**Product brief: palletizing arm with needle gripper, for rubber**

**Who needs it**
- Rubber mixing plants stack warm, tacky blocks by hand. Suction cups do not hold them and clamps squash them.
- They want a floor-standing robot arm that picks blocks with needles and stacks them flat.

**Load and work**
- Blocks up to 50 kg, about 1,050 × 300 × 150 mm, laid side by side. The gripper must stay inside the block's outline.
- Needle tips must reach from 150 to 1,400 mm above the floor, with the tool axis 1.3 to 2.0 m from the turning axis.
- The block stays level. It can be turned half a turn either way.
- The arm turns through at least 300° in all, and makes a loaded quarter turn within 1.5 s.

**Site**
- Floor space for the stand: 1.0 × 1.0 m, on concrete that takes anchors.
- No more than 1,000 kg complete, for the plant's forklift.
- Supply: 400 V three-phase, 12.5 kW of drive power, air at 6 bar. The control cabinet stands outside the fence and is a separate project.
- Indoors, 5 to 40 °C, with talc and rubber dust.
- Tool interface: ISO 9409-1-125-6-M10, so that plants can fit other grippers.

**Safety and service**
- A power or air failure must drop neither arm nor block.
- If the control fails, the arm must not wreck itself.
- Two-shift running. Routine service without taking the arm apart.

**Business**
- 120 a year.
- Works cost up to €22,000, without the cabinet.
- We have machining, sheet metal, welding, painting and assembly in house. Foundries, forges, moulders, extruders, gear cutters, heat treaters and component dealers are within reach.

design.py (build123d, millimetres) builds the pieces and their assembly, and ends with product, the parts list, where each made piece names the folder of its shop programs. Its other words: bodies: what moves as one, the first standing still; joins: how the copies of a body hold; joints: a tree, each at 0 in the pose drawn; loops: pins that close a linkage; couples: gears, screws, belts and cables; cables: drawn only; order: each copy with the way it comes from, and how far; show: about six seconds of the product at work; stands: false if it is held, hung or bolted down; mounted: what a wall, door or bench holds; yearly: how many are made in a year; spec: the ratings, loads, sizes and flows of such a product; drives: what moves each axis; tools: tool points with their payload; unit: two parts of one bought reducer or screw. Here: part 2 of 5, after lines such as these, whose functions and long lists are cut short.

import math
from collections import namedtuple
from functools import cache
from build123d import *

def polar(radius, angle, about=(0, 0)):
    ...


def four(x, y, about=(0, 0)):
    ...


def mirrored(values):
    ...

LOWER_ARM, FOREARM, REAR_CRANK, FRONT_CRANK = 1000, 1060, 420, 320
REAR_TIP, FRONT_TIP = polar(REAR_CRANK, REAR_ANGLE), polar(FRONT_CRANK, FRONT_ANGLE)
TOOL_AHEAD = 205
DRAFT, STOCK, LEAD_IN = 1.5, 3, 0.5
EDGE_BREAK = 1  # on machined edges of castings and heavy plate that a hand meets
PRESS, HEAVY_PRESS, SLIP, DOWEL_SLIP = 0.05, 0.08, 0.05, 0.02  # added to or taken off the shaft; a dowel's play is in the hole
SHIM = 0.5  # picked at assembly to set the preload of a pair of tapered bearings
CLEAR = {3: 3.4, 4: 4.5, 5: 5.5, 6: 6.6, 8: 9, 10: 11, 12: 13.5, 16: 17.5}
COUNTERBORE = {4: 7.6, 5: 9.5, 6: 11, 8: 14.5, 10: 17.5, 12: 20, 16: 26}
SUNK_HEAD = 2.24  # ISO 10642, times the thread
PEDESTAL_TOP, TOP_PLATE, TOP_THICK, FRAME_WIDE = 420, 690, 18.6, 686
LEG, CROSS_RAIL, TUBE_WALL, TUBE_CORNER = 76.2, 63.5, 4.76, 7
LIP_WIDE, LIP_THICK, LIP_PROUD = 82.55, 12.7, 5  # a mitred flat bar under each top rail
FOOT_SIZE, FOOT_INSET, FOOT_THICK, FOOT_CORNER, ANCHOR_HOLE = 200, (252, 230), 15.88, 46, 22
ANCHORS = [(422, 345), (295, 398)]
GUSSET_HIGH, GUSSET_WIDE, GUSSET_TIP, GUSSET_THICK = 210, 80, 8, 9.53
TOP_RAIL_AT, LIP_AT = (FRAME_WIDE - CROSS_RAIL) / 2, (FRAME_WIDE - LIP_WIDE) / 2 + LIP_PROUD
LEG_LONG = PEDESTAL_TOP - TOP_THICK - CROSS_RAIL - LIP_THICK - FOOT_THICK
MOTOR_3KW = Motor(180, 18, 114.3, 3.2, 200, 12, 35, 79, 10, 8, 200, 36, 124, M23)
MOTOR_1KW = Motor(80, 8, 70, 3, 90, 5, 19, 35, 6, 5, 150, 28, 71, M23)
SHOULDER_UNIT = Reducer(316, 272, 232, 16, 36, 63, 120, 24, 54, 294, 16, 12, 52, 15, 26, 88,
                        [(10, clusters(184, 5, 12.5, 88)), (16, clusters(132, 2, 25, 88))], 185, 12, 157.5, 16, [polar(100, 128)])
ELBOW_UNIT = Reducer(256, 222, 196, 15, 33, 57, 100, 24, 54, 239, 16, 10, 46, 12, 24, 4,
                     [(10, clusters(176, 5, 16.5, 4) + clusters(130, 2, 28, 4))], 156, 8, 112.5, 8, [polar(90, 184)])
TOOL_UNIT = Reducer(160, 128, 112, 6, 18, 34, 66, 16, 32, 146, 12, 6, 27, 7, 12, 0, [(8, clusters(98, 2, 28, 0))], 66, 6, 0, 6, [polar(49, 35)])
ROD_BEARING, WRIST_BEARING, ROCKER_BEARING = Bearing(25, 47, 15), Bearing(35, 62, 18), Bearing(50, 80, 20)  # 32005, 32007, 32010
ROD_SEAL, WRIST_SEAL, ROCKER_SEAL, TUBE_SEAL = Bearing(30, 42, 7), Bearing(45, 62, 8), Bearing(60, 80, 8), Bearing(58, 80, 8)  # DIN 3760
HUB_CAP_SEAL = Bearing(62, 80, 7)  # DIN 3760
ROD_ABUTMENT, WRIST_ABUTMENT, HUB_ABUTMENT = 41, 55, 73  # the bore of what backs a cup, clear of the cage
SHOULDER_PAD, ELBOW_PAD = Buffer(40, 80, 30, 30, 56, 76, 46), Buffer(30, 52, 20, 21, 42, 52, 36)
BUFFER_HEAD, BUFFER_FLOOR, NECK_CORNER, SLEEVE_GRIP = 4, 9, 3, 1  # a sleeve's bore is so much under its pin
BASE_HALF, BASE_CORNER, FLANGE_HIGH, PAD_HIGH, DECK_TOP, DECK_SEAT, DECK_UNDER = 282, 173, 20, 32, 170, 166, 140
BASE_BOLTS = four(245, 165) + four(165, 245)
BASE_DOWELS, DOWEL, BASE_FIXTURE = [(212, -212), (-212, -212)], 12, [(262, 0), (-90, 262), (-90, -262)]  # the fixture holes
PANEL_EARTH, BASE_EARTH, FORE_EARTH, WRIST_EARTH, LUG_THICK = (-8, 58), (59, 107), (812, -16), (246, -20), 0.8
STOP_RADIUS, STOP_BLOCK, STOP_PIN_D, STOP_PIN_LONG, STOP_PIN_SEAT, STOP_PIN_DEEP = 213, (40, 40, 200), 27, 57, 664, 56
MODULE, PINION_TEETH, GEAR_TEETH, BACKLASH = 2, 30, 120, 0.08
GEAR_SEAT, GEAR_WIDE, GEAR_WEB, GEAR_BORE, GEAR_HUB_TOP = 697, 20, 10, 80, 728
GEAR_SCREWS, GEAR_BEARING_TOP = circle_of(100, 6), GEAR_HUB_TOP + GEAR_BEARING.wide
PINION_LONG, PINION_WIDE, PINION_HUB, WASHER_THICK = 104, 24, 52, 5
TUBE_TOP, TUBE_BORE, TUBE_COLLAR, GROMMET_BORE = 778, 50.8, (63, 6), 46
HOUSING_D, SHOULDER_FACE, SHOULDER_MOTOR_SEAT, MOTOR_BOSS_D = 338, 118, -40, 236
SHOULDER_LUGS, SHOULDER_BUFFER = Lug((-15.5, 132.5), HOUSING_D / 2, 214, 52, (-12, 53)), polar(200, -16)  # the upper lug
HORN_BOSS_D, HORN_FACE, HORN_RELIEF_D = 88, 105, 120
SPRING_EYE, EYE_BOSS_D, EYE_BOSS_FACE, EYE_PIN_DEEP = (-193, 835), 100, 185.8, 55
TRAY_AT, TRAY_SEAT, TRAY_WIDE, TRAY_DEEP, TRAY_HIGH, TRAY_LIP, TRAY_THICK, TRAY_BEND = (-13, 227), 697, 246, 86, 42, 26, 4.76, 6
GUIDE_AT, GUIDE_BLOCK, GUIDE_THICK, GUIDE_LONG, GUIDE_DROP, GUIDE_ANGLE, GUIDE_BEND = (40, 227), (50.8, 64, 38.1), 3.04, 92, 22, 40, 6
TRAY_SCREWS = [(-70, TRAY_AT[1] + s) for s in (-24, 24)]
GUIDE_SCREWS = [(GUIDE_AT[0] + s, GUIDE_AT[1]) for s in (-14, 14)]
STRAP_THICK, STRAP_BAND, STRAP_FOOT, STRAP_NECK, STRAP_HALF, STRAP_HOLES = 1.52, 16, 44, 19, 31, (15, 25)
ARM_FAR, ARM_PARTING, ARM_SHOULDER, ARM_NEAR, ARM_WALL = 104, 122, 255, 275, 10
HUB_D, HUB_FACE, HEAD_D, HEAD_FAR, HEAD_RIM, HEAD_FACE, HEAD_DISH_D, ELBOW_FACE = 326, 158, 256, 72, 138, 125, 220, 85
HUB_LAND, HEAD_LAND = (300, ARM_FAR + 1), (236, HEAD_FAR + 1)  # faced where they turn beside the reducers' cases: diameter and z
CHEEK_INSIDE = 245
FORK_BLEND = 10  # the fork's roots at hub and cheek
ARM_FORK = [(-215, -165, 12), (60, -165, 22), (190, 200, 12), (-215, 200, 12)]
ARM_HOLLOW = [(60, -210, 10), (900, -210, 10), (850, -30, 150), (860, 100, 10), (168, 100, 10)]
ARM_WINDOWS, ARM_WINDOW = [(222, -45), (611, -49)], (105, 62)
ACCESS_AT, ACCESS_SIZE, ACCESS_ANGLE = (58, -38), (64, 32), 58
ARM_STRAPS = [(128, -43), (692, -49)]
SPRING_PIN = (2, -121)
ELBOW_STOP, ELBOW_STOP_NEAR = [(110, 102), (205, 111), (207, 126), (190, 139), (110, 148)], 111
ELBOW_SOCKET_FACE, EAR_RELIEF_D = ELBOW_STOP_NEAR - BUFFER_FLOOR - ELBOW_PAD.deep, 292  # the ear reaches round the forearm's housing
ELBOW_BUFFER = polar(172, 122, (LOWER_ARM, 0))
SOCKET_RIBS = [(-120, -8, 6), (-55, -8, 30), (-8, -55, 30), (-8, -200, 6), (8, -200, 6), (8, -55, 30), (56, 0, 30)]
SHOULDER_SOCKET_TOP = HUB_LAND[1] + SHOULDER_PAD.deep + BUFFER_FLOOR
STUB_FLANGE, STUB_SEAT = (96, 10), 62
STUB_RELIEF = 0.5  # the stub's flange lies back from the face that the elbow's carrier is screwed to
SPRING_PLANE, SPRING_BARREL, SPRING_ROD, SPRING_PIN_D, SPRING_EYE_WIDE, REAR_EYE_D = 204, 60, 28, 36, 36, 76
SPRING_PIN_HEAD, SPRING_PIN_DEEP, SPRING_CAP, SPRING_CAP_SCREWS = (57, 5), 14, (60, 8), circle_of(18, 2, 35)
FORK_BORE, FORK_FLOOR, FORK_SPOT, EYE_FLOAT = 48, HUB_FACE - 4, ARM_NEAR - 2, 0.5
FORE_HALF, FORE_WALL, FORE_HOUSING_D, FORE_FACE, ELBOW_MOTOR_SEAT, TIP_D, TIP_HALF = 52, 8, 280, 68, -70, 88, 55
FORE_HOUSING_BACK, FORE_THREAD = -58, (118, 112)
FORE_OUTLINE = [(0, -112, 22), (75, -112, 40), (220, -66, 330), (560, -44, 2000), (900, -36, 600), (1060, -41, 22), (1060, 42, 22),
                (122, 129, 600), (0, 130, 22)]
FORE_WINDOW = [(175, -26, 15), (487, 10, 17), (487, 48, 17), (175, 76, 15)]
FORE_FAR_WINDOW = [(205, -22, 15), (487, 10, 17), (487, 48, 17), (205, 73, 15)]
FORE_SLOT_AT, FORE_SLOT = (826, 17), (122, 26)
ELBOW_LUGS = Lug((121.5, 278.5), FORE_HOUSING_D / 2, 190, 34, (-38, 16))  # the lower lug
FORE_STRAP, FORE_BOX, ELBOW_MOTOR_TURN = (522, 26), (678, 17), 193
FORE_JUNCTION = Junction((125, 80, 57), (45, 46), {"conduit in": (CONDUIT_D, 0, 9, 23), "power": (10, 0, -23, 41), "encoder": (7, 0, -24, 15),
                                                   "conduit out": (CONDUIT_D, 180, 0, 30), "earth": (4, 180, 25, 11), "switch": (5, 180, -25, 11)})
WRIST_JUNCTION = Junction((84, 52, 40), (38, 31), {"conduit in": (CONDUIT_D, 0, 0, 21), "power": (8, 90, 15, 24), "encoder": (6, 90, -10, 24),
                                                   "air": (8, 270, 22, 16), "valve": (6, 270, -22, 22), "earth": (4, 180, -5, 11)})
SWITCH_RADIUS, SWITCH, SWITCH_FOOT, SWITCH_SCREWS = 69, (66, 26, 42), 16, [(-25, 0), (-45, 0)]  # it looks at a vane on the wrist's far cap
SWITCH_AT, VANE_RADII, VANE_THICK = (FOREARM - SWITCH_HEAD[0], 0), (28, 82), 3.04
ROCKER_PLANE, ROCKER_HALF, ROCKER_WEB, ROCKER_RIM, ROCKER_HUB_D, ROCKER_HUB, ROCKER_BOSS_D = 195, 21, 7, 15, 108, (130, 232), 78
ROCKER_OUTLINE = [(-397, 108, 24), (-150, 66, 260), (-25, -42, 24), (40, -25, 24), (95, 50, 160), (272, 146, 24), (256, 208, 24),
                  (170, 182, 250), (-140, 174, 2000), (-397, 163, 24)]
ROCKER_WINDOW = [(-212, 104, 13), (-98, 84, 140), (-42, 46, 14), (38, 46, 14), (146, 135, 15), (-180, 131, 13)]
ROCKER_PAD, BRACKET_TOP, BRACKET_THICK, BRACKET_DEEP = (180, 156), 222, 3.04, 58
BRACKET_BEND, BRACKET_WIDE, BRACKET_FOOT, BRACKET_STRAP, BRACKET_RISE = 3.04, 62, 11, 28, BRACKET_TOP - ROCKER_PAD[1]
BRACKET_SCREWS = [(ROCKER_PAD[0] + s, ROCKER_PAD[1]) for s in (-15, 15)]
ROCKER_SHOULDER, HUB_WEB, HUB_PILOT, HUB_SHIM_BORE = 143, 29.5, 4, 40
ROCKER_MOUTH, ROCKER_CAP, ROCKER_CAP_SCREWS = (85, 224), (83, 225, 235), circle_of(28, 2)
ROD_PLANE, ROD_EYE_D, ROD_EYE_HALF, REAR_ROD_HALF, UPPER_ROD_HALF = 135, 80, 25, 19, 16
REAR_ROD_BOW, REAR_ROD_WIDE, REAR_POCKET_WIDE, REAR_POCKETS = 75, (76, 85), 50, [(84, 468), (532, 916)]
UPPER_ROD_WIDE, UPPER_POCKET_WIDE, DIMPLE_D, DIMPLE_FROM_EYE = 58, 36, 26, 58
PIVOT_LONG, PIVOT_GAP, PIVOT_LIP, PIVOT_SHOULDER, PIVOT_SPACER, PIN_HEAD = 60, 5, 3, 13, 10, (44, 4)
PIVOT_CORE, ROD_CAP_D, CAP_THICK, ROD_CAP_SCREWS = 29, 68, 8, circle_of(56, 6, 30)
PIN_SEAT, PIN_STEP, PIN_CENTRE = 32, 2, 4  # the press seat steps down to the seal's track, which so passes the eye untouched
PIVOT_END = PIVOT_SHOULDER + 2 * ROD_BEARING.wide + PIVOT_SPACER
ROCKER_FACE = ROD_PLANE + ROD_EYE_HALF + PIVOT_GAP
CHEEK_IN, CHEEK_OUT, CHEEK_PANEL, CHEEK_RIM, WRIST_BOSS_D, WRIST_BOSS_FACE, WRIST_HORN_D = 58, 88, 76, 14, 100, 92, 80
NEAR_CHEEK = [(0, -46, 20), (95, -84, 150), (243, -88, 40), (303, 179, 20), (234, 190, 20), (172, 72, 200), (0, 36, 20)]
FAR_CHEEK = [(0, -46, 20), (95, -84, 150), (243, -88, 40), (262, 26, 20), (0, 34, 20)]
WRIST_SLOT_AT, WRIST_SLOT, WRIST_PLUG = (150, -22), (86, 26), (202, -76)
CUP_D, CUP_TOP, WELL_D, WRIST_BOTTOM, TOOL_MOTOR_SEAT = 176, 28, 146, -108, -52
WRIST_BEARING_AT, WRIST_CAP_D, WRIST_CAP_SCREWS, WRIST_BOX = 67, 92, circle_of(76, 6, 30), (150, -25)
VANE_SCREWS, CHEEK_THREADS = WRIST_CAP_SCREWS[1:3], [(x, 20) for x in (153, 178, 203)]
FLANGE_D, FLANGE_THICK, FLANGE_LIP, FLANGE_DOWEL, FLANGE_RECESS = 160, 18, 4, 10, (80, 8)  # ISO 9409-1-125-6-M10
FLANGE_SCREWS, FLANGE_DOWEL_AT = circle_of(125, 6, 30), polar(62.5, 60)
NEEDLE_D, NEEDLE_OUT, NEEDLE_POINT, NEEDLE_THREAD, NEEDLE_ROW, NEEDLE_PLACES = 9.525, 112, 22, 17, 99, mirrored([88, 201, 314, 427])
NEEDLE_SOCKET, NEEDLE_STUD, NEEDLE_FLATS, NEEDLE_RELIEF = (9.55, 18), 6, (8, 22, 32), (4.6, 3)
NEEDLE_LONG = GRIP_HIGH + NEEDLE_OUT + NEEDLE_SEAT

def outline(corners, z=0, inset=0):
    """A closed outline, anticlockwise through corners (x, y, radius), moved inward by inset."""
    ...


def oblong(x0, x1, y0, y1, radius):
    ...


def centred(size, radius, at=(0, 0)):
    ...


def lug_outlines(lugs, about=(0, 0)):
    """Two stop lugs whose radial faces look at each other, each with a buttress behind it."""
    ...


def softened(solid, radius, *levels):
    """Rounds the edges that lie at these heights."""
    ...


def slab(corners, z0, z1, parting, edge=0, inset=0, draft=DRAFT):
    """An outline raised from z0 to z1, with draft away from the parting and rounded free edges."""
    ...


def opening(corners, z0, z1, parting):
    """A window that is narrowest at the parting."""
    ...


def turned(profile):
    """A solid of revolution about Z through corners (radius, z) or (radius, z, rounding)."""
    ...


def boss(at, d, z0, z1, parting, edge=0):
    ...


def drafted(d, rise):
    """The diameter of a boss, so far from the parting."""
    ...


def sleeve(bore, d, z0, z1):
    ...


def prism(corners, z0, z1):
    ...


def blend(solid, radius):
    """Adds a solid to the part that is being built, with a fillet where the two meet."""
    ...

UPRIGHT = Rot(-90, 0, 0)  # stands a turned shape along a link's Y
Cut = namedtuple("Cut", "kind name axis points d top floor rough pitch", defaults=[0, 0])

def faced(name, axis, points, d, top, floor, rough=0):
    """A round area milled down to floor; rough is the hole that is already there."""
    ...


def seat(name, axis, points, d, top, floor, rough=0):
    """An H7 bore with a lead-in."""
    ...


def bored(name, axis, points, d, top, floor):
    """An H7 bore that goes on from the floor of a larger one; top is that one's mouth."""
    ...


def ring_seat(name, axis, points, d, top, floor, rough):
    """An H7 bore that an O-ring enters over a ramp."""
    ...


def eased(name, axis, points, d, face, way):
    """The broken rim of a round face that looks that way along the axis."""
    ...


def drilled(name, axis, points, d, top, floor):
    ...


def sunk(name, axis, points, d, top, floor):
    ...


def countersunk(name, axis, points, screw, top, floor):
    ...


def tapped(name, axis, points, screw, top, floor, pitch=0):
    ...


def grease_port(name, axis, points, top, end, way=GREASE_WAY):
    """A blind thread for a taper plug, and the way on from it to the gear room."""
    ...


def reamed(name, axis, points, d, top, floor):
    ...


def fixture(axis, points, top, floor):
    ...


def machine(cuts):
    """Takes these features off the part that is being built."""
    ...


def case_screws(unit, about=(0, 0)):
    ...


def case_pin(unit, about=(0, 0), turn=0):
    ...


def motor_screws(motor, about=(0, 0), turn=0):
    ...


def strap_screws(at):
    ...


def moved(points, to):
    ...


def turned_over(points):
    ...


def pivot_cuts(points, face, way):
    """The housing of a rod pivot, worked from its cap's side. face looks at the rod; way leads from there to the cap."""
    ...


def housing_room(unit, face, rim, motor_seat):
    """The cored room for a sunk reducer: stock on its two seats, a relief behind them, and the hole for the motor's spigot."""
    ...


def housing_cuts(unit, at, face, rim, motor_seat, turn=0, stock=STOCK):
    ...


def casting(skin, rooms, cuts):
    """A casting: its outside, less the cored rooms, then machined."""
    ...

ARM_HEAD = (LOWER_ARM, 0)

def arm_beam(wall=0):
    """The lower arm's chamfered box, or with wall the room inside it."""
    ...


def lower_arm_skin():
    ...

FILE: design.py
@cache
def lower_arm_rooms():
    with BuildPart() as hollow:
        add(arm_beam(ARM_WALL))
        add(prism(ARM_HOLLOW, ARM_FAR, ARM_NEAR), mode=Mode.INTERSECT)
        with Locations(SHOULDER_BUFFER):
            add(slab(SOCKET_RIBS + [(x, -y, r) for x, y, r in SOCKET_RIBS[-2::-1]], ARM_FAR, SHOULDER_SOCKET_TOP, 0, 4), mode=Mode.SUBTRACT)
        for at in ARM_WINDOWS:
            add(slab(centred(ARM_WINDOW, 28, at), ARM_NEAR - 20, ARM_NEAR + 30, 0))
    with BuildPart() as fork:
        add(softened(slab(ARM_FORK, HUB_FACE, CHEEK_INSIDE, HUB_FACE, FORK_BLEND), FORK_BLEND, HUB_FACE))
        with BuildSketch(Plane.XY.offset(CHEEK_INSIDE - 5)), Locations(ACCESS_AT):
            Ellipse(*ACCESS_SIZE, rotation=ACCESS_ANGLE)
        extrude(amount=ARM_NEAR - CHEEK_INSIDE + 5)
    return [hollow.part, fork.part]


def output_cuts(unit, at, top, face):
    return [cut for screw, points in unit.output for cut in (
        drilled(f"M{screw} output screws", "Z", moved(points, at), CLEAR[screw], top, face - 1),
        sunk(f"M{screw} heads", "Z", moved(points, at), COUNTERBORE[screw], top, top - screw - 1))]


BUFFER_SCREWS = [(SHOULDER_BUFFER, SHOULDER_SOCKET_TOP), (ELBOW_BUFFER, ELBOW_STOP_NEAR)]  # the shoulder's is reached through the arm's window
LOWER_ARM_CUTS = [
    fixture("Z", [(ARM_WINDOWS[0][0] + 36, ARM_WINDOWS[0][1]), ARM_WINDOWS[1]], ARM_FAR, ARM_FAR + 34),
    faced("hub land", "Z", [(0, 0)], HUB_LAND[0] + 2, HUB_LAND[1] - STOCK - 1, HUB_LAND[1], SHOULDER_UNIT.carrier - 12),
    faced("head land", "Z", [ARM_HEAD], HEAD_LAND[0] + 2, HEAD_LAND[1] - STOCK - 1, HEAD_LAND[1], ELBOW_UNIT.carrier - 12),
    faced("shoulder buffer", "Z", [SHOULDER_BUFFER], SHOULDER_PAD.d + 4, HUB_LAND[1] - STOCK - 1, HUB_LAND[1]),
    faced("elbow buffer", "Z", [ELBOW_BUFFER], 130, ELBOW_SOCKET_FACE - STOCK - 1, ELBOW_SOCKET_FACE),
    seat("shoulder pilot", "Z", [(0, 0)], SHOULDER_UNIT.carrier, HUB_LAND[1], SHOULDER_FACE),
    faced("stub flange", "Z", [ARM_HEAD], STUB_FLANGE[0] + 1, HEAD_FAR - STOCK - 1, ELBOW_FACE + STUB_FLANGE[1]),
    seat("elbow pilot", "Z", [ARM_HEAD], ELBOW_UNIT.carrier, HEAD_LAND[1], ELBOW_FACE, STUB_FLANGE[0]),
    seat("stub seat", "Z", [ARM_HEAD], STUB_SEAT, ELBOW_FACE + STUB_FLANGE[1], HEAD_FACE + 1),
    faced("balancer pin head", "Z", [SPRING_PIN], SPRING_PIN_HEAD[0] + 3, ARM_NEAR + 2, FORK_SPOT),
    seat("fork", "Z", [SPRING_PIN], FORK_BORE, FORK_SPOT, FORK_FLOOR),
    bored("balancer pin", "Z", [SPRING_PIN], SPRING_PIN_D, FORK_SPOT, HUB_FACE - SPRING_PIN_DEEP),
    *output_cuts(SHOULDER_UNIT, (0, 0), HUB_FACE, SHOULDER_FACE),
    *output_cuts(ELBOW_UNIT, ARM_HEAD, HEAD_FACE, ELBOW_FACE),
    tapped("pin screw", "Z", [SPRING_PIN], 10, HUB_FACE - SPRING_PIN_DEEP, HUB_FACE - SPRING_PIN_DEEP - 16),
    tapped("strap screws", "Z", [p for at in ARM_STRAPS for p in strap_screws(at)], 5, ARM_NEAR, ARM_NEAR - ARM_WALL - 2),
    seat("shoulder dowel", "Z", SHOULDER_UNIT.dowels, SHOULDER_UNIT.dowel, SHOULDER_FACE, SHOULDER_FACE + SHOULDER_UNIT.dowel),
    reamed("elbow dowel", "Z", moved(ELBOW_UNIT.dowels, ARM_HEAD), ELBOW_UNIT.dowel, ELBOW_FACE, HEAD_FACE + 1),
    reamed("shoulder zero pin", "Z", [case_pin(SHOULDER_UNIT, turn=-90)], SHOULDER_UNIT.pin, HUB_FACE, ARM_FAR - 1),
    reamed("elbow zero pin", "Z", [case_pin(ELBOW_UNIT, ARM_HEAD, -90)], ELBOW_UNIT.pin, HEAD_RIM, HEAD_FAR - 1),
    seat("shoulder buffer pin", "Z", [SHOULDER_BUFFER], SHOULDER_PAD.spigot, HUB_LAND[1], SHOULDER_SOCKET_TOP - BUFFER_FLOOR),
    seat("elbow buffer pin", "Z", [ELBOW_BUFFER], ELBOW_PAD.spigot, ELBOW_SOCKET_FACE, ELBOW_STOP_NEAR - BUFFER_FLOOR),
    *(countersunk("buffer screw", "Z", [at], 8, top, top - BUFFER_FLOOR - 1) for at, top in BUFFER_SCREWS)]


@cache
def make_lower_arm():
    return casting(lower_arm_skin(), lower_arm_rooms(), LOWER_ARM_CUTS)


FORE_TIP = (FOREARM, 0)
FORE_WINDOWS = [(FORE_WINDOW, FORE_FAR_WINDOW), (centred(FORE_SLOT, 12, FORE_SLOT_AT), centred((FORE_SLOT[0] - 26, FORE_SLOT[1]), 12, (FORE_SLOT_AT[0] - 13, FORE_SLOT_AT[1])))]


@cache
def forearm_skin():
    with BuildPart() as part:
        add(slab(FORE_OUTLINE, -FORE_HALF, FORE_HALF, 0, 8))
        blend(boss((0, 0), FORE_HOUSING_D, FORE_HOUSING_BACK, FORE_FACE + STOCK, 0, 3), 2.5)
        blend(boss((0, 0), MOTOR_BOSS_D, ELBOW_MOTOR_SEAT - STOCK, 0, 0, 2), 3)
        blend(boss(FORE_TIP, TIP_D, -TIP_HALF - STOCK, TIP_HALF + STOCK, 0, 2), 3)
        for lug in lug_outlines(ELBOW_LUGS):
            blend(slab(lug, *ELBOW_LUGS.levels, 0, 3), 4)
    return part.part


def tip_core():
    return boss(FORE_TIP, PIVOT_CORE, -TIP_HALF - 30, TIP_HALF + 30, 0)


@cache
def forearm_rooms():
    with BuildPart() as hollow:
        add(slab(FORE_OUTLINE, FORE_WALL - FORE_HALF, FORE_HALF - FORE_WALL, 0, 5, FORE_WALL))
        add(prism(oblong(152, FOREARM - 55, -150, 150, 0), -60, 60), mode=Mode.INTERSECT)
        for near, far in FORE_WINDOWS:
            add(slab(near, 0, FORE_HALF + 25, 0, inset=-1))
            add(slab(far, -FORE_HALF - 25, 0, 0, inset=-1))
    return [hollow.part, housing_room(ELBOW_UNIT, ELBOW_FACE, FORE_FACE, ELBOW_MOTOR_SEAT), tip_core()]


FOREARM_CUTS = [
    fixture("Z", [(189, -8), (189, 58), (875, FORE_SLOT_AT[1])], -FORE_HALF, FORE_WALL + 1 - FORE_HALF),
    *housing_cuts(ELBOW_UNIT, (0, 0), ELBOW_FACE, FORE_FACE, ELBOW_MOTOR_SEAT, ELBOW_MOTOR_TURN),
    eased("rim", "Z", [(0, 0)], drafted(FORE_HOUSING_D, FORE_FACE), FORE_FACE, 1),
    faced("near face of the tip", "Z", [FORE_TIP], TIP_D + 8, TIP_HALF + STOCK + 1, TIP_HALF),
    faced("far face of the tip", "Z", [FORE_TIP], TIP_D + 8, -TIP_HALF - STOCK - 1, -TIP_HALF),
    seat("wrist shaft", "Z", [FORE_TIP], WRIST_BEARING.bore, TIP_HALF, -TIP_HALF - 0.5),
    tapped("set screw", "X", [(0, 0)], 10, FOREARM + TIP_D / 2, FOREARM + 12),
    tapped("spare thread", "Z", [FORE_THREAD], 8, FORE_HALF, FORE_HALF - 14),
    tapped("strap, box, switch and earth screws", "Z", [*strap_screws(FORE_STRAP), *four(*FORE_JUNCTION.ears, FORE_BOX), *moved(SWITCH_SCREWS, SWITCH_AT), FORE_EARTH], 5,
           -FORE_HALF, FORE_WALL + 2 - FORE_HALF)]


@cache
def make_forearm():
    return casting(forearm_skin(), forearm_rooms(), FOREARM_CUTS)


BRACKET_SEAT = ROCKER_PLANE + ROCKER_HALF + 2
HUB_CUPS = (ROCKER_SHOULDER + ROCKER_BEARING.wide, ROCKER_SHOULDER + ROCKER_BEARING.wide + HUB_WEB)
HUB_END = HUB_CUPS[1] + ROCKER_BEARING.wide


@cache
def rocker_skin():
    with BuildPart() as part:
        add(slab(ROCKER_OUTLINE, ROCKER_PLANE - ROCKER_HALF, ROCKER_PLANE + ROCKER_HALF, ROCKER_PLANE, 5))
        blend(boss((0, 0), ROCKER_HUB_D + 2, ROCKER_HUB[0] - STOCK, ROCKER_HUB[1] + STOCK, ROCKER_PLANE, 4), 4)
        for at in (REAR_TIP, FRONT_TIP):
            blend(boss(at, ROCKER_BOSS_D, ROCKER_FACE - STOCK, ROCKER_FACE + PIVOT_LONG + STOCK, ROCKER_PLANE, 4), 3)
        for way in (-1, 1):
            floor, mouth = ROCKER_PLANE + way * ROCKER_WEB, ROCKER_PLANE + way * (ROCKER_HALF + 1)
            lands = [Pos(*at) * turned([(0, floor - way), (d / 2 + 7, floor - way), (d / 2 + 5, mouth + way), (0, mouth + way)])
                     for at, d in (((0, 0), ROCKER_HUB_D), (REAR_TIP, ROCKER_BOSS_D), (FRONT_TIP, ROCKER_BOSS_D))]
            pocket = slab(ROCKER_OUTLINE, min(floor, mouth), max(floor, mouth), mouth, 0, ROCKER_RIM - 2, 10).cut(*lands)
            add(softened(max(pocket.solids(), key=lambda solid: solid.volume), 4, floor), mode=Mode.SUBTRACT)
        window = opening(ROCKER_WINDOW, ROCKER_PLANE - ROCKER_HALF - 1, ROCKER_PLANE + ROCKER_HALF + 1, ROCKER_PLANE)
        add(window - boss((0, 0), ROCKER_HUB_D + 15, *ROCKER_HUB, ROCKER_PLANE), mode=Mode.SUBTRACT)
        add(slab(centred((54, 34), 10, (ROCKER_PAD[0], ROCKER_PAD[1] + 6)), ROCKER_PLANE, BRACKET_SEAT, 0))
    return part.part


def rocker_rooms():
    return [boss(at, d, ROCKER_HUB[0] - 30, ROCKER_HUB[1] + 30, ROCKER_PLANE) for at, d in (((0, 0), ROCKER_SEAL.bore + 2), (REAR_TIP, PIVOT_CORE), (FRONT_TIP, PIVOT_CORE))]


ROCKER_CUTS = [
    fixture("Z", [(-325, 140), (150, 112)], ROCKER_PLANE + ROCKER_HALF, ROCKER_PLANE - ROCKER_HALF - 1),
    faced("back of the hub", "Z", [(0, 0)], ROCKER_HUB_D + 12, ROCKER_HUB[0] - STOCK - 1, ROCKER_HUB[0], 50),
    faced("backs of the bosses", "Z", [REAR_TIP, FRONT_TIP], ROCKER_BOSS_D + 8, ROCKER_FACE - STOCK - 1, ROCKER_FACE),
    seat("inner cup and seal seat", "Z", [(0, 0)], ROCKER_BEARING.d, ROCKER_HUB[0], HUB_CUPS[0], 52),
    faced("hub face", "Z", [(0, 0)], ROCKER_HUB_D + 12, ROCKER_HUB[1] + STOCK + 1, ROCKER_HUB[1], 50),
    faced("cap recess", "Z", [(0, 0)], ROCKER_MOUTH[0], ROCKER_HUB[1], ROCKER_MOUTH[1], 52),
    seat("outer cup and seal seat", "Z", [(0, 0)], ROCKER_BEARING.d, ROCKER_MOUTH[1], HUB_CUPS[1], 52),
    faced("web between the cups", "Z", [(0, 0)], HUB_ABUTMENT, HUB_CUPS[1], HUB_CUPS[0] - 1, 52),
    *pivot_cuts([REAR_TIP, FRONT_TIP], ROCKER_FACE, 1),
    *(eased(name, "Z", points, drafted(d, z - ROCKER_PLANE), z, way) for name, points, d, ends in (
        ("hub", [(0, 0)], ROCKER_HUB_D + 2, ROCKER_HUB), ("bosses", [REAR_TIP, FRONT_TIP], ROCKER_BOSS_D, (ROCKER_FACE, ROCKER_FACE + PIVOT_LONG))) for z, way in zip(ends, (-1, 1))),
    tapped("bracket screws", "Z", BRACKET_SCREWS, 6, BRACKET_SEAT, BRACKET_SEAT - 12)]


@cache
def make_rocker():
    return casting(rocker_skin(), rocker_rooms(), ROCKER_CUTS)


def rod_skin(long, corners, half, pockets, dimples, floor):
    with BuildPart() as part:
        add(slab(corners, -half, half, 0, 3))
        for x in (0, long):
            blend(boss((x, 0), ROD_EYE_D, -ROD_EYE_HALF - STOCK, ROD_EYE_HALF + STOCK, 0, 5), 3)
        for side in (Location(), Plane.XY):
            for hollow in [slab(c, floor, half + 1, half + 1, 4, draft=8) for c in pockets] + [boss(at, DIMPLE_D, half - 5, half + 1, half + 1, 3) for at in dimples]:
                add(hollow if isinstance(side, Location) else hollow.mirror(side), mode=Mode.SUBTRACT)
    return part.part


def bow(x):
    """The middle line of the rear rod."""
    return REAR_ROD_BOW * 4 * x * (LOWER_ARM - x) / LOWER_ARM ** 2


def bowed(x0, x1, end_wide, mid_wide, radius):
    """A band along the rear rod's middle line, with its edges in arcs."""
    def beside(x, offset):
        return Vector(x, bow(x)) + Vector(bow(x - 0.5) - bow(x + 0.5), 1).normalized() * offset

    corners = []
    for side, ends in ((-1, (x0, x1)), (1, (x1, x0))):
        start, end = (beside(x, side * end_wide / 2) for x in ends)
        peak = beside((x0 + x1) / 2, side * mid_wide / 2) * 2 - (start + end) / 2
        arc = ((peak - start).length - radius - 8) / math.tan(math.radians((peak - start).get_angle(end - peak) / 2))
        corners += [(start.X, start.Y, radius), (peak.X, peak.Y, arc), (end.X, end.Y, radius)]
    return corners


@cache
def rear_rod_skin():
    return rod_skin(LOWER_ARM, bowed(0, LOWER_ARM, *REAR_ROD_WIDE, 8), REAR_ROD_HALF,
                    [bowed(a, b, REAR_POCKET_WIDE, REAR_POCKET_WIDE, 22) for a, b in REAR_POCKETS],
                    [(x, bow(x)) for x in (DIMPLE_FROM_EYE, LOWER_ARM - DIMPLE_FROM_EYE)], 6)

@cache
def upper_rod_skin():
    dimples = [DIMPLE_FROM_EYE, FOREARM / 4, FOREARM / 2, 3 * FOREARM / 4, FOREARM - DIMPLE_FROM_EYE]
    edge = [(0, ROD_EYE_D / 2 - 2, 8), (70, UPPER_ROD_WIDE / 2, 200), (FOREARM - 70, UPPER_ROD_WIDE / 2, 200), (FOREARM, ROD_EYE_D / 2 - 2, 8)]
    return rod_skin(FOREARM, [(x, -y, r) for x, y, r in edge] + edge[::-1], UPPER_ROD_HALF,
                    [oblong(a + 22, b - 22, -UPPER_POCKET_WIDE / 2, UPPER_POCKET_WIDE / 2, 17) for a, b in zip(dimples, dimples[1:])],
                    [(x, 0) for x in dimples], 8)


def rod_cuts(long, near_head, far_head, across=0):
    eyes = [(0, 0), (long, 0)]
    return [fixture("Z", [(DIMPLE_FROM_EYE, across), (long - DIMPLE_FROM_EYE, across)], ROD_EYE_HALF, -ROD_EYE_HALF),
            faced("far faces", "Z", eyes, ROD_EYE_D + 8, -ROD_EYE_HALF - STOCK - 4, -ROD_EYE_HALF),
            faced("far pin head", "Z", [(far_head, 0)], PIN_HEAD[0] + 1, -ROD_EYE_HALF, PIN_HEAD[1] - ROD_EYE_HALF),
            faced("near faces", "Z", eyes, ROD_EYE_D + 8, ROD_EYE_HALF + STOCK + 4, ROD_EYE_HALF),
            seat("pin seats", "Z", eyes, PIN_SEAT, ROD_EYE_HALF, -ROD_EYE_HALF - 0.5),
            faced("near pin head", "Z", [(near_head, 0)], PIN_HEAD[0] + 1, ROD_EYE_HALF, ROD_EYE_HALF - PIN_HEAD[1], PIN_SEAT),
            *(eased("eyes", "Z", eyes, drafted(ROD_EYE_D, ROD_EYE_HALF), way * ROD_EYE_HALF, way) for way in (-1, 1))]


REAR_ROD_CUTS, UPPER_ROD_CUTS = rod_cuts(LOWER_ARM, 0, LOWER_ARM, bow(DIMPLE_FROM_EYE)), rod_cuts(FOREARM, FOREARM, 0)


@cache
def make_rear_rod():
    return casting(rear_rod_skin(), [], REAR_ROD_CUTS)


@cache
def make_upper_rod():
    return casting(upper_rod_skin(), [], UPPER_ROD_CUTS)


TOOL_AT = (TOOL_AHEAD, 0)


@cache
def wrist_skin():
    with BuildPart() as part:
        add(slab(NEAR_CHEEK, CHEEK_IN, CHEEK_OUT, 0, 4))
        add(slab(NEAR_CHEEK, CHEEK_PANEL, CHEEK_OUT + 1, CHEEK_OUT + 1, 3, CHEEK_RIM - 2, 12), mode=Mode.SUBTRACT)
        add(slab(FAR_CHEEK, -CHEEK_OUT, -CHEEK_IN, 0, 4))
        blend(prism([(72, -68, 4), (110, -80, 30), (170, -82, 4), (170, -60, 4), (76, -56, 4)], -CHEEK_IN - 4, CHEEK_IN + 4), 3)  # floor
        add(UPRIGHT * Pos(TOOL_AHEAD, 0) * turned([(0, WRIST_BOTTOM - STOCK), (CUP_D / 2 - 4, WRIST_BOTTOM - STOCK), (CUP_D / 2 - 4, -90, 10), (CUP_D / 2, -70, 40),
                                                   (CUP_D / 2, CUP_TOP, 4), (0, CUP_TOP + 6)]) & prism(oblong(100, 300, -120, 40, 0), -CUP_D, CHEEK_PANEL - 2))
        add(UPRIGHT * Pos(TOOL_AHEAD, 0) * sleeve(0, TOOL_UNIT.d + 9, WRIST_BOTTOM - STOCK, -82))
        add(boss((0, 0), WRIST_BOSS_D, CHEEK_IN, WRIST_BOSS_FACE + STOCK, 0, 4))
        blend(boss((0, 0), WRIST_BOSS_D, -WRIST_BOSS_FACE - STOCK, -CHEEK_IN, 0, 4), 3)
        add(boss(FRONT_TIP, WRIST_HORN_D, HORN_FACE - PIVOT_LONG - STOCK, HORN_FACE + STOCK, 0, 4))
        add(boss(WRIST_PLUG, 24, CHEEK_IN + 4, CHEEK_OUT + 2, 0, 2))
        add(boss(WRIST_PLUG, 24, -CHEEK_OUT - 2, -CHEEK_IN - 4, 0, 2))
    return part.part


@cache
def wrist_rooms():
    with BuildPart() as well:
        add(UPRIGHT * Pos(TOOL_AHEAD, 0) * turned([(0, TOOL_MOTOR_SEAT + STOCK), (WELL_D / 2 - 8, TOOL_MOTOR_SEAT + STOCK, 3), (WELL_D / 2, CUP_TOP + 12), (0, CUP_TOP + 12)]))
        add(prism(oblong(90, 300, -60, 50, 0), -80, CHEEK_IN + 4), mode=Mode.INTERSECT)
        add(prism(oblong(90, TOOL_AHEAD, TOOL_MOTOR_SEAT + STOCK, 45, 3), 1 - CHEEK_IN, CHEEK_IN - 1))
        add(slab(centred(WRIST_SLOT, 12, WRIST_SLOT_AT), 0, CHEEK_OUT + 15, 0, inset=-2))
    spigot = TOOL_UNIT.spigot / 2
    return [well.part, boss(FRONT_TIP, PIVOT_CORE, 20, HORN_FACE + 30, 0),
            UPRIGHT * Pos(TOOL_AHEAD, 0) * turned([(0, WRIST_BOTTOM - 20), (spigot - STOCK, WRIST_BOTTOM - 20), (spigot - STOCK, -73, 3), (31, -73, 3), (31, -40), (0, -40)])]


WRIST_CUTS = [
    fixture("Z", [(WRIST_SLOT_AT[0] + s, WRIST_SLOT_AT[1]) for s in (-32, 32)], -CHEEK_OUT, 1 - CHEEK_IN),
    *(cut for way, side in ((1, "near"), (-1, "far")) for cut in (
        faced(f"{side} cap face", "Z", [(0, 0)], WRIST_BOSS_D + 8, way * (WRIST_BOSS_FACE + STOCK + 1), way * WRIST_BOSS_FACE),
        eased(f"{side} cap face", "Z", [(0, 0)], drafted(WRIST_BOSS_D, WRIST_BOSS_FACE - CHEEK_IN), way * WRIST_BOSS_FACE, way),
        seat(f"{side} bearing seat", "Z", [(0, 0)], WRIST_BEARING.d, way * WRIST_BOSS_FACE, way * (CHEEK_IN - 1)),
        tapped(f"{side} cap screws", "Z", WRIST_CAP_SCREWS, 5, way * WRIST_BOSS_FACE, way * (WRIST_BOSS_FACE - 15)),
        *grease_port(f"{side} grease", "Z", [WRIST_PLUG], way * (CHEEK_OUT + 2), way * 56))),
    tapped("spare threads", "Z", CHEEK_THREADS, 6, CHEEK_PANEL, CHEEK_PANEL - 8),
    faced("horn face", "Z", [FRONT_TIP], WRIST_HORN_D + 8, HORN_FACE + STOCK + 1, HORN_FACE),
    eased("horn face", "Z", [FRONT_TIP], drafted(WRIST_HORN_D, PIVOT_LONG + STOCK), HORN_FACE, 1),
    *pivot_cuts([FRONT_TIP], HORN_FACE, -1),
    tapped("box and earth screws", "Z", [*four(*WRIST_JUNCTION.ears, WRIST_BOX), WRIST_EARTH], 5, -CHEEK_OUT, 12 - CHEEK_OUT),
    faced("underside", "Y", [TOOL_AT], CUP_D + 14, WRIST_BOTTOM - STOCK - 4, WRIST_BOTTOM, TOOL_UNIT.spigot - 10),
    ring_seat("reducer spigot", "Y", [TOOL_AT], TOOL_UNIT.spigot, WRIST_BOTTOM, -70, 58),
    reamed("case dowel", "Y", [case_pin(TOOL_UNIT, TOOL_AT)], TOOL_UNIT.pin, WRIST_BOTTOM, WRIST_BOTTOM + TOOL_UNIT.pin),
    seat("motor spigot", "Y", [TOOL_AT], MOTOR_1KW.pilot, -70, TOOL_MOTOR_SEAT + STOCK + 1, 60),
    tapped("case screws", "Y", case_screws(TOOL_UNIT, TOOL_AT), 6, WRIST_BOTTOM, WRIST_BOTTOM + 16),
    Cut("groove", "motor face", "Y", [TOOL_AT], 110, TOOL_MOTOR_SEAT, TOOL_MOTOR_SEAT + STOCK + 1),
    tapped("motor screws", "Y", motor_screws(MOTOR_1KW, TOOL_AT), 5, TOOL_MOTOR_SEAT, TOOL_MOTOR_SEAT - 11)]


@cache
def make_wrist():
    return casting(wrist_skin(), wrist_rooms(), WRIST_CUTS)


# ================================================================ Pedestal

def square_tube(side, long):
    with BuildPart() as part:
        with BuildSketch():
            RectangleRounded(side, side, TUBE_CORNER)
            RectangleRounded(side - 2 * TUBE_WALL, side - 2 * TUBE_WALL, TUBE_CORNER - TUBE_WALL, mode=Mode.SUBTRACT)
        extrude(amount=long / 2, both=True)
    return part.part


def mitre(half):
    """Cuts both ends of the bar that is being built, for a square frame whose middle line lies that far from its centre."""
    for way in (-1, 1):
        split(bisect_by=Plane((0, 0, way * half), z_dir=(-1, 0, way)), keep=Keep.BOTTOM)


def plate(corners, thick, holes=(), cuts=()):
    """A flat piece: its outline, the holes (d, points) that are cut with it, and those that are drilled afterwards."""
    with BuildPart() as part:
        with BuildSketch():
            add(Face(outline(corners)))
            for d, points in holes:
                with Locations(*points):
                    Circle(d / 2, mode=Mode.SUBTRACT)
        extrude(amount=thick)
        machine(cuts)
    return part.part


TOP_OUTLINE, CROSS_RAIL_LONG = centred((TOP_PLATE, TOP_PLATE), 4), FRAME_WIDE - 2 * LEG
FOOT_OUTLINE = [(0, 0, 4), (FOOT_SIZE, 0, 4), (FOOT_SIZE, FOOT_SIZE - FOOT_CORNER, 4), (FOOT_SIZE - FOOT_CORNER, FOOT_SIZE, 4), (0, FOOT_SIZE, 4)]
FOOT_HOLES = [(ANCHOR_HOLE, [(x - FOOT_INSET[0], y - FOOT_INSET[1]) for x, y in ANCHORS])]
GUSSET_OUTLINE = [(0, 0, 0), (GUSSET_WIDE, 0, 0), (GUSSET_WIDE, GUSSET_TIP, 3), (GUSSET_TIP, GUSSET_HIGH, 3), (0, GUSSET_HIGH, 0)]
VENT = 5  # lets the air out of a tube while it is welded shut
LEG_CUTS = [drilled("vent", "Y", [(0, 0)], VENT, LEG / 2, LEG / 2 - 8)]
CROSS_RAIL_CUTS = [drilled("vent", "Y", [(0, 0)], VENT, -CROSS_RAIL / 2, 8 - CROSS_RAIL / 2)]
TOP_RAIL_CUTS = [drilled("vent", "X", [(0, 0)], VENT, -CROSS_RAIL / 2, 8 - CROSS_RAIL / 2)]
TOP_CUTS = [tapped("base bolts", "Z", BASE_BOLTS, 16, TOP_THICK, -1), reamed("dowels", "Z", BASE_DOWELS, DOWEL, TOP_THICK, TOP_THICK - 12)]


@cache
def make_leg():
    with BuildPart() as part:
        add(square_tube(LEG, LEG_LONG))
        machine(LEG_CUTS)
    return part.part


@cache
def make_cross_rail():
    with BuildPart() as part:
        add(square_tube(CROSS_RAIL, CROSS_RAIL_LONG))
        machine(CROSS_RAIL_CUTS)
    return part.part


@cache
def make_top_rail():
    with BuildPart() as part:
        add(square_tube(CROSS_RAIL, FRAME_WIDE + 2))
        mitre(TOP_RAIL_AT)
        machine(TOP_RAIL_CUTS)
    return part.part


@cache
def make_frame_lip():
    with BuildPart() as part:
        Box(LIP_WIDE, LIP_THICK, 2 * LIP_AT + LIP_WIDE + 2)
        mitre(LIP_AT)
    return part.part


@cache
def make_pedestal_top():
    with BuildPart() as part:
        add(plate(TOP_OUTLINE, TOP_THICK))
        chamfer(edges().filter_by(Plane.XY), EDGE_BREAK)
        machine(TOP_CUTS)
    return part.part


@cache
def make_foot():
    return plate(FOOT_OUTLINE, FOOT_THICK, FOOT_HOLES)


@cache
def make_gusset():
    return plate(GUSSET_OUTLINE, GUSSET_THICK)


# ================================================================ Turned pieces
# Each is its outside and its bore, as corners (diameter, z, chamfer) from the low end up, and what is drilled afterwards.

Round = namedtuple("Round", "outside inside cuts", defaults=[(), ()])


def broken(corners, hollow=False):
    """A turned contour (radius, z) with its chamfers."""
    points = [Vector(d / 2, z) for d, z, *_ in corners]
    toward = Vector(1 if hollow else -1, 0)
    path, out = [points[0] + toward, *points, points[-1] + toward], []
    for k, corner in enumerate(corners):
        size = corner[2] if len(corner) > 2 else 0
        near = [points[k] + (path[k + s] - points[k]).normalized() * size for s in (0, 2)] if size else [points[k]]
        out += [(p.X, p.Y) for p in near]
    return out


def round_piece(shape):
    outside = broken(shape.outside)
    inside = broken(shape.inside, True) if shape.inside else []
    low, high = outside[0][1], outside[-1][1]
    with BuildPart() as part:
        with BuildSketch(Plane.XZ):
            Polygon((0, low), *outside, (0, high), align=None)
            if inside:
                Polygon((0, inside[0][1]), *inside, (0, inside[-1][1]), align=None, mode=Mode.SUBTRACT)
        revolve(axis=Axis.Z)
        machine(shape.cuts)
    return part.part


def ring(bore, d, long, edge=LEAD_IN):
    return Round([(d, 0, edge), (d, long, edge)], [(bore, 0, edge), (bore, long, edge)])


def sunk_washer(d):
    mouth = SUNK_HEAD * 8
    return Round([(d, 0, LEAD_IN), (d, WASHER_THICK, LEAD_IN)], [(CLEAR[8], 0), (CLEAR[8], WASHER_THICK - (mouth - CLEAR[8]) / 2), (mouth, WASHER_THICK)])


def bearing_cap(d, bearing, spigot, points, screw):
    """Its spigot bears on the outer ring through a shim; z = 0 is the face that lies on the housing."""
    return Round([(bearing.d - 0.1, -spigot, LEAD_IN), (bearing.d - 0.1, 0), (d, 0, 0.3), (d, CAP_THICK, 1)], [(bearing.d - 7, -spigot, 0.3), (bearing.d - 7, 1)],
                 [drilled("screws", "Z", points, CLEAR[screw], CAP_THICK, -1), sunk("heads", "Z", points, COUNTERBORE[screw], CAP_THICK, CAP_THICK - screw - 0.2)])


def buffer_pin(pad):
    """Before its neck is cut; z = 0 is the mouth of its socket."""
    shank = pad.spigot - SLIP
    return Round([(shank, -pad.deep, 1), (shank, pad.long), (pad.head, pad.long, 0.3), (pad.head, pad.long + BUFFER_HEAD, 1)],
                 cuts=[tapped("screw", "Z", [(0, 0)], 8, -pad.deep, 16 - pad.deep)])


def necked_pin(pad):
    with BuildPart() as part:
        add(round_piece(buffer_pin(pad)))
        add(turned([(pad.neck / 2, 0, NECK_CORNER), (pad.d, 0), (pad.d, pad.neck_long), (pad.neck / 2, pad.neck_long, NECK_CORNER)]), mode=Mode.SUBTRACT)
    return part.part


PIN_BACK = -PIVOT_GAP - 2 * ROD_EYE_HALF
ROD_PIN = Round([(PIN_HEAD[0], PIN_BACK, 0.8), (PIN_HEAD[0], PIN_BACK + PIN_HEAD[1], 0.3), (PIN_SEAT + PRESS, PIN_BACK + PIN_HEAD[1]), (PIN_SEAT + PRESS, -PIVOT_GAP),
                 (ROD_SEAL.bore, PIN_STEP - PIVOT_GAP), (ROD_SEAL.bore, PIVOT_SHOULDER, 1), (ROD_BEARING.bore, PIVOT_SHOULDER), (ROD_BEARING.bore, PIVOT_END - 0.5, 0.8)],
                cuts=[tapped("end screw", "Z", [(0, 0)], 8, PIVOT_END - 0.5, PIVOT_END - 18), drilled("centre", "Z", [(0, 0)], PIN_CENTRE, PIN_BACK, PIN_BACK + PIN_CENTRE)])
ROD_SPACER = ring(ROD_BEARING.bore + 0.2, 33, PIVOT_SPACER)
ROD_WASHER = sunk_washer(30)
ROD_CAP = bearing_cap(ROD_CAP_D, ROD_BEARING, PIVOT_LONG - PIVOT_END - SHIM, ROD_CAP_SCREWS, 4)
STUB_END, STUB_JOURNAL = HUB_END + HUB_PILOT - SHIM, ROCKER_BEARING.bore - 0.02  # the cones slide on it
STUB_SHAFT = Round([(STUB_FLANGE[0], ELBOW_FACE + STUB_RELIEF, 1), (STUB_FLANGE[0], ELBOW_FACE + STUB_FLANGE[1], 1), (STUB_SEAT + HEAVY_PRESS, ELBOW_FACE + STUB_FLANGE[1]),
                    (STUB_SEAT + HEAVY_PRESS, HEAD_FACE), (ROCKER_SEAL.bore, HEAD_FACE + PIN_STEP), (ROCKER_SEAL.bore, ROCKER_SHOULDER, 1), (STUB_JOURNAL, ROCKER_SHOULDER), (STUB_JOURNAL, STUB_END, 1)],
                   cuts=[tapped("cap screws", "Z", ROCKER_CAP_SCREWS, 8, STUB_END, STUB_END - 18)])
HUB_CAP = Round([(HUB_CAP_SEAL.bore, HUB_END, 1), (HUB_CAP_SEAL.bore, ROCKER_CAP[1]), (ROCKER_CAP[0], ROCKER_CAP[1], LEAD_IN), (ROCKER_CAP[0], ROCKER_CAP[2], 1)],
                [(ROCKER_BEARING.bore + 0.02, HUB_END, LEAD_IN), (ROCKER_BEARING.bore + 0.02, HUB_END + HUB_PILOT)],
                [drilled("screws", "Z", ROCKER_CAP_SCREWS, CLEAR[8], ROCKER_CAP[2], HUB_END + HUB_PILOT - 1),
                 sunk("heads", "Z", ROCKER_CAP_SCREWS, COUNTERBORE[8], ROCKER_CAP[2], ROCKER_CAP[2] - 9)])
WRIST_END = WRIST_BEARING_AT + WRIST_BEARING.wide
WRIST_SHAFT = Round([(WRIST_BEARING.bore - 0.02, -WRIST_END, 1), (WRIST_BEARING.bore - 0.02, WRIST_END, 1)])
WRIST_SPACER = ring(WRIST_BEARING.bore + 0.1, WRIST_SEAL.bore, WRIST_BEARING_AT - TIP_HALF)
WRIST_CAP = bearing_cap(WRIST_CAP_D, WRIST_BEARING, WRIST_BOSS_FACE - WRIST_END - SHIM, WRIST_CAP_SCREWS, 5)
EYE_BACK, EYE_FRONT = SPRING_PLANE - SPRING_EYE_WIDE / 2 - 0.2, SPRING_PLANE + SPRING_EYE_WIDE / 2 + 0.2
FRONT_EYE = [SPRING_PLANE + s for s in mirrored([SPRING_EYE_WIDE / 2 + EYE_FLOAT])]
FRONT_PIN_END, FRONT_PIN_HEAD, FRONT_PIN_SEAT = HUB_FACE - SPRING_PIN_DEEP, FORK_SPOT + 0.3, 230
FRONT_PIN_TOP = FRONT_PIN_HEAD + SPRING_PIN_HEAD[1]
FRONT_PIN = Round([(SPRING_PIN_D - SLIP, FRONT_PIN_END, 1), (SPRING_PIN_D - SLIP, FRONT_EYE[1]), (FORK_BORE - SLIP, FRONT_EYE[1], 1), (FORK_BORE - SLIP, FRONT_PIN_HEAD),
                   (SPRING_PIN_HEAD[0], FRONT_PIN_HEAD, 0.3), (SPRING_PIN_HEAD[0], FRONT_PIN_TOP, 1)],
                  [(CLEAR[10], FRONT_PIN_END), (CLEAR[10], FRONT_PIN_SEAT), (COUNTERBORE[10], FRONT_PIN_SEAT), (COUNTERBORE[10], FRONT_PIN_TOP)])
INNER_EYE_SPACER = ring(SPRING_PIN_D + 0.3, FORK_BORE + PRESS, FRONT_EYE[0] - FORK_FLOOR)
REAR_PIN = Round([(SPRING_PIN_D + PRESS, EYE_BOSS_FACE - EYE_PIN_DEEP, 1), (SPRING_PIN_D + PRESS, EYE_BOSS_FACE - 1), (SPRING_PIN_D - SLIP, EYE_BOSS_FACE),
                  (SPRING_PIN_D - SLIP, EYE_FRONT, 1)], cuts=[tapped("cap screws", "Z", SPRING_CAP_SCREWS, 6, EYE_FRONT, EYE_FRONT - 16)])
EYE_CAP = Round([(SPRING_CAP[0], 0, LEAD_IN), (SPRING_CAP[0], SPRING_CAP[1], 1.5)],
                cuts=[drilled("screws", "Z", SPRING_CAP_SCREWS, CLEAR[6], SPRING_CAP[1], -1), sunk("heads", "Z", SPRING_CAP_SCREWS, COUNTERBORE[6], SPRING_CAP[1], 3)])
STOP_PIN = Round([(STOP_PIN_D + PRESS, 0, 1), (STOP_PIN_D + PRESS, STOP_PIN_LONG + STOP_PIN_DEEP, 1)])
BUFFER_PIN, SHOULDER_BUFFER_PIN = buffer_pin(ELBOW_PAD), buffer_pin(SHOULDER_PAD)
TUBE_LONG = TUBE_TOP - PEDESTAL_TOP - DECK_UNDER
CABLE_TUBE = Round([(TUBE_COLLAR[0], -TUBE_COLLAR[1], LEAD_IN), (TUBE_COLLAR[0], 0, LEAD_IN), (TUBE_SEAL.bore + HEAVY_PRESS, 0), (TUBE_SEAL.bore + HEAVY_PRESS, DECK_SEAT - DECK_UNDER + 2),
                    (TUBE_SEAL.bore - 0.1, DECK_SEAT - DECK_UNDER + 4), (TUBE_SEAL.bore - 0.1, TUBE_LONG, 1)], [(TUBE_BORE, -TUBE_COLLAR[1]), (TUBE_BORE, TUBE_LONG)])
PINION_WASHER = sunk_washer(47)
GEAR_D, PINION_D = MODULE * (GEAR_TEETH + 2), MODULE * (PINION_TEETH + 2)
GEAR_BLANK = Round([(GEAR_D, 0), (GEAR_D, GEAR_WIDE)], [(GEAR_BORE, 0, LEAD_IN), (GEAR_BORE, GEAR_WEB, LEAD_IN), (GEAR_D - 40, GEAR_WEB), (GEAR_D - 30, GEAR_WIDE)],
                   [drilled("screws", "Z", GEAR_SCREWS, CLEAR[6], GEAR_WEB, -1)])
PINION_BLANK = Round([(PINION_D, 0), (PINION_D, PINION_WIDE), (PINION_HUB, PINION_WIDE), (PINION_HUB, PINION_LONG, 1)],
                     [(MOTOR_3KW.shaft + 0.02, 0, LEAD_IN), (MOTOR_3KW.shaft + 0.02, PINION_LONG, LEAD_IN)])
KEYWAY_TO = MOTOR_3KW.shaft / 2 + 3.3  # DIN 6885
TOOL_FLANGE = Round([(FLANGE_D - SLIP, -FLANGE_THICK, 1), (FLANGE_D - SLIP, FLANGE_LIP, 2)],
                    [(TOOL_UNIT.carrier, 0), (TOOL_UNIT.carrier, FLANGE_LIP, LEAD_IN)],
                    [seat("centring recess", "Z", [(0, 0)], FLANGE_RECESS[0], -FLANGE_THICK, FLANGE_RECESS[1] - FLANGE_THICK),
                     drilled("output screws", "Z", TOOL_UNIT.output[0][1], CLEAR[8], -FLANGE_THICK, 1),
                     sunk("heads", "Z", TOOL_UNIT.output[0][1], COUNTERBORE[8], -FLANGE_THICK, 9 - FLANGE_THICK),
                     tapped("tool screws", "Z", FLANGE_SCREWS, 10, -FLANGE_THICK, FLANGE_LIP + 1),
                     reamed("dowel", "Z", [FLANGE_DOWEL_AT], FLANGE_DOWEL, -FLANGE_THICK, 10 - FLANGE_THICK),
                     reamed("zero pin", "Z", [case_pin(TOOL_UNIT)], TOOL_UNIT.pin, -FLANGE_THICK, FLANGE_LIP + 1),
                     reamed("carrier dowel", "Z", turned_over(TOOL_UNIT.dowels), TOOL_UNIT.dowel, 0, -TOOL_UNIT.dowel)])
NEEDLE = Round([(0.6, -NEEDLE_LONG), (NEEDLE_D, NEEDLE_POINT - NEEDLE_LONG), (NEEDLE_D, 0), (NEEDLE_RELIEF[0], 0), NEEDLE_RELIEF, (NEEDLE_STUD, NEEDLE_RELIEF[1]),
                (NEEDLE_STUD, NEEDLE_THREAD, 0.6)])


def make_rod_pin(): return round_piece(ROD_PIN)
def make_rod_spacer(): return round_piece(ROD_SPACER)
def make_rod_washer(): return round_piece(ROD_WASHER)
def make_rod_cap(): return round_piece(ROD_CAP)
def make_stub_shaft(): return round_piece(STUB_SHAFT)
def make_hub_cap(): return round_piece(HUB_CAP)
def make_wrist_shaft(): return round_piece(WRIST_SHAFT)
def make_wrist_spacer(): return round_piece(WRIST_SPACER)
def make_wrist_cap(): return round_piece(WRIST_CAP)
def make_front_pin(): return round_piece(FRONT_PIN)
def make_inner_eye_spacer(): return round_piece(INNER_EYE_SPACER)
def make_rear_pin(): return round_piece(REAR_PIN)
def make_eye_cap(): return round_piece(EYE_CAP)
def make_stop_pin(): return round_piece(STOP_PIN)
def make_buffer_pin(): return necked_pin(ELBOW_PAD)
def make_shoulder_buffer_pin(): return necked_pin(SHOULDER_PAD)
def make_cable_tube(): return round_piece(CABLE_TUBE)
def make_pinion_washer(): return round_piece(PINION_WASHER)
def make_tool_flange(): return round_piece(TOOL_FLANGE)


def make_needle():
    across, first, last = NEEDLE_FLATS
    with BuildPart() as part:
        add(round_piece(NEEDLE))
        with Locations(*[(s * (across / 2 + 2), 0, -(first + last) / 2) for s in (-1, 1)]):
            Box(4, 12, last - first, mode=Mode.SUBTRACT)  # spanner flats
    return part.part


def tooth_gaps(teeth, wide):
    """What the hob takes out of a spur gear: involute flanks at 20 degrees, a tooth on +x."""
    pitch = MODULE * teeth / 2
    base, root, tip = pitch * math.cos(math.radians(20)), pitch - 1.25 * MODULE, pitch + 1.2 * MODULE
    involute = lambda r: math.degrees(math.tan(a := math.acos(base / r)) - a)
    half = lambda r: 90 / teeth + math.degrees(BACKLASH / 2 / pitch) - involute(pitch) + involute(r)
    start, middle = max(base + 0.01, root + 0.35 * MODULE), 180 / teeth
    radii = [start + (tip - start) * k / 4 for k in range(5)]
    flanks = [[Vector(polar(r, middle + s * half(r))) for r in radii] for s in (-1, 1)]
    feet = [Vector(polar(root, middle + s * (half(start) - math.degrees(0.25 * MODULE / root)))) for s in (-1, 1)]
    gap = Face(Wire([*(Edge.make_spline(f) for f in flanks), Edge.make_line(flanks[0][-1], flanks[1][-1]), Edge.make_line(*feet),
                     *(Edge.make_tangent_arc(foot, foot - other, f[0]) for foot, other, f in zip(feet, feet[::-1], flanks))]))
    return [Pos(0, 0, -1) * Rot(0, 0, 360 * k / teeth) * Solid.extrude(gap, (0, 0, wide + 2)) for k in range(teeth)]


def make_centre_gear():
    with BuildPart() as part:
        add(round_piece(GEAR_BLANK))
        add(tooth_gaps(GEAR_TEETH, GEAR_WIDE), mode=Mode.SUBTRACT)
    return part.part


def make_pinion():
    with BuildPart() as part:
        add(round_piece(PINION_BLANK))
        add(tooth_gaps(PINION_TEETH, PINION_WIDE), mode=Mode.SUBTRACT)
        add(prism(oblong(0, KEYWAY_TO, -MOTOR_3KW.key / 2, MOTOR_3KW.key / 2, 0), -1, PINION_LONG + 1), mode=Mode.SUBTRACT)
    return part.part


# ================================================================ Sheet pieces and fittings

def folded(path, thick, radius, z0, z1):
    """Sheet bent along a path that runs on its left face, with that inner radius at each bend."""
    points = [Vector(p) for p in path]
    ways = [(b - a).normalized() for a, b in zip(points, points[1:])]
    left, right = [], []
    for k, point in enumerate(points):
        come, go = ways[max(k - 1, 0)], ways[min(k, len(ways) - 1)]
        turn = math.atan2(come.cross(go).Z, come.dot(go))
        outer = point - Vector(0, 0, 1).cross(come + go).normalized() * (thick / math.cos(turn / 2))
        radii = (0, 0) if abs(turn) < 1e-6 else (radius, radius + thick) if turn > 0 else (radius + thick, radius)
        left.append((point.X, point.Y, radii[0]))
        right.append((outer.X, outer.Y, radii[1]))
    return prism(right + left[::-1], z0, z1)


TRAY_HOLES = [(x - TRAY_AT[0], TRAY_AT[1] - z) for x, z in TRAY_SCREWS + GUIDE_SCREWS]


def make_tray():
    half, top = TRAY_WIDE / 2 - TRAY_THICK, TRAY_HIGH - TRAY_THICK
    with BuildPart() as part:
        with Locations(Plane.XZ):
            add(folded([(TRAY_LIP - half, top), (-half, top), (-half, TRAY_THICK), (half, TRAY_THICK), (half, top), (half - TRAY_LIP, top)],
                       TRAY_THICK, TRAY_BEND, -TRAY_DEEP / 2, TRAY_DEEP / 2))
        with Locations(*TRAY_HOLES):
            Hole(CLEAR[8] / 2, 2 * TRAY_THICK)
    return part.part


GUIDE_HOLES = [(x - GUIDE_AT[0], 0) for x, _ in GUIDE_SCREWS]
GUIDE_BLOCK_CUTS = [drilled("screws", "Z", GUIDE_HOLES, CLEAR[8], GUIDE_BLOCK[2], -1), sunk("heads", "Z", GUIDE_HOLES, COUNTERBORE[8], GUIDE_BLOCK[2], GUIDE_BLOCK[2] - 9),
                    tapped("strap screws", "Z", strap_screws((0, 0)), 5, GUIDE_BLOCK[2], GUIDE_BLOCK[2] - 12)]
GUIDE_PATH = [(-32, GUIDE_THICK), (GUIDE_LONG, GUIDE_THICK), polar(GUIDE_DROP, -GUIDE_ANGLE, (GUIDE_LONG, GUIDE_THICK))]


def make_guide_block():
    with BuildPart() as part:
        Box(*GUIDE_BLOCK, align=(Align.CENTER, Align.CENTER, Align.MIN))
        machine(GUIDE_BLOCK_CUTS)
    return part.part


def make_conduit_guide():
    with BuildPart() as part:
        with Locations(Plane.XZ):
            add(folded(GUIDE_PATH, GUIDE_THICK, GUIDE_BEND, -GUIDE_BLOCK[1] / 2, GUIDE_BLOCK[1] / 2))
        with Locations(*strap_screws((0, 0))):
            Hole(CLEAR[5] / 2, 2 * GUIDE_THICK)
    return part.part


BRACKET_HOLES = [(x - ROCKER_PAD[0], 0) for x, _ in BRACKET_SCREWS]
BRACKET_STRAP_HOLES = four(*STRAP_HOLES[::-1], (0, -BRACKET_STRAP))


def make_conduit_bracket():
    """Stands on the rocker's pad and reaches back over its top edge."""
    with BuildPart() as part:
        with Locations(Plane.YZ):
            add(folded([(BRACKET_RISE - BRACKET_THICK, -BRACKET_DEEP), (BRACKET_RISE - BRACKET_THICK, 0), (-BRACKET_FOOT, 0)],
                       BRACKET_THICK, BRACKET_BEND, -BRACKET_WIDE / 2, BRACKET_WIDE / 2))
        with Locations(*BRACKET_HOLES):
            Hole(CLEAR[6] / 2, 2 * BRACKET_THICK)
        machine([drilled("strap screws", "Y", BRACKET_STRAP_HOLES, CLEAR[5], BRACKET_RISE, BRACKET_RISE - BRACKET_THICK - 1)])
    return part.part
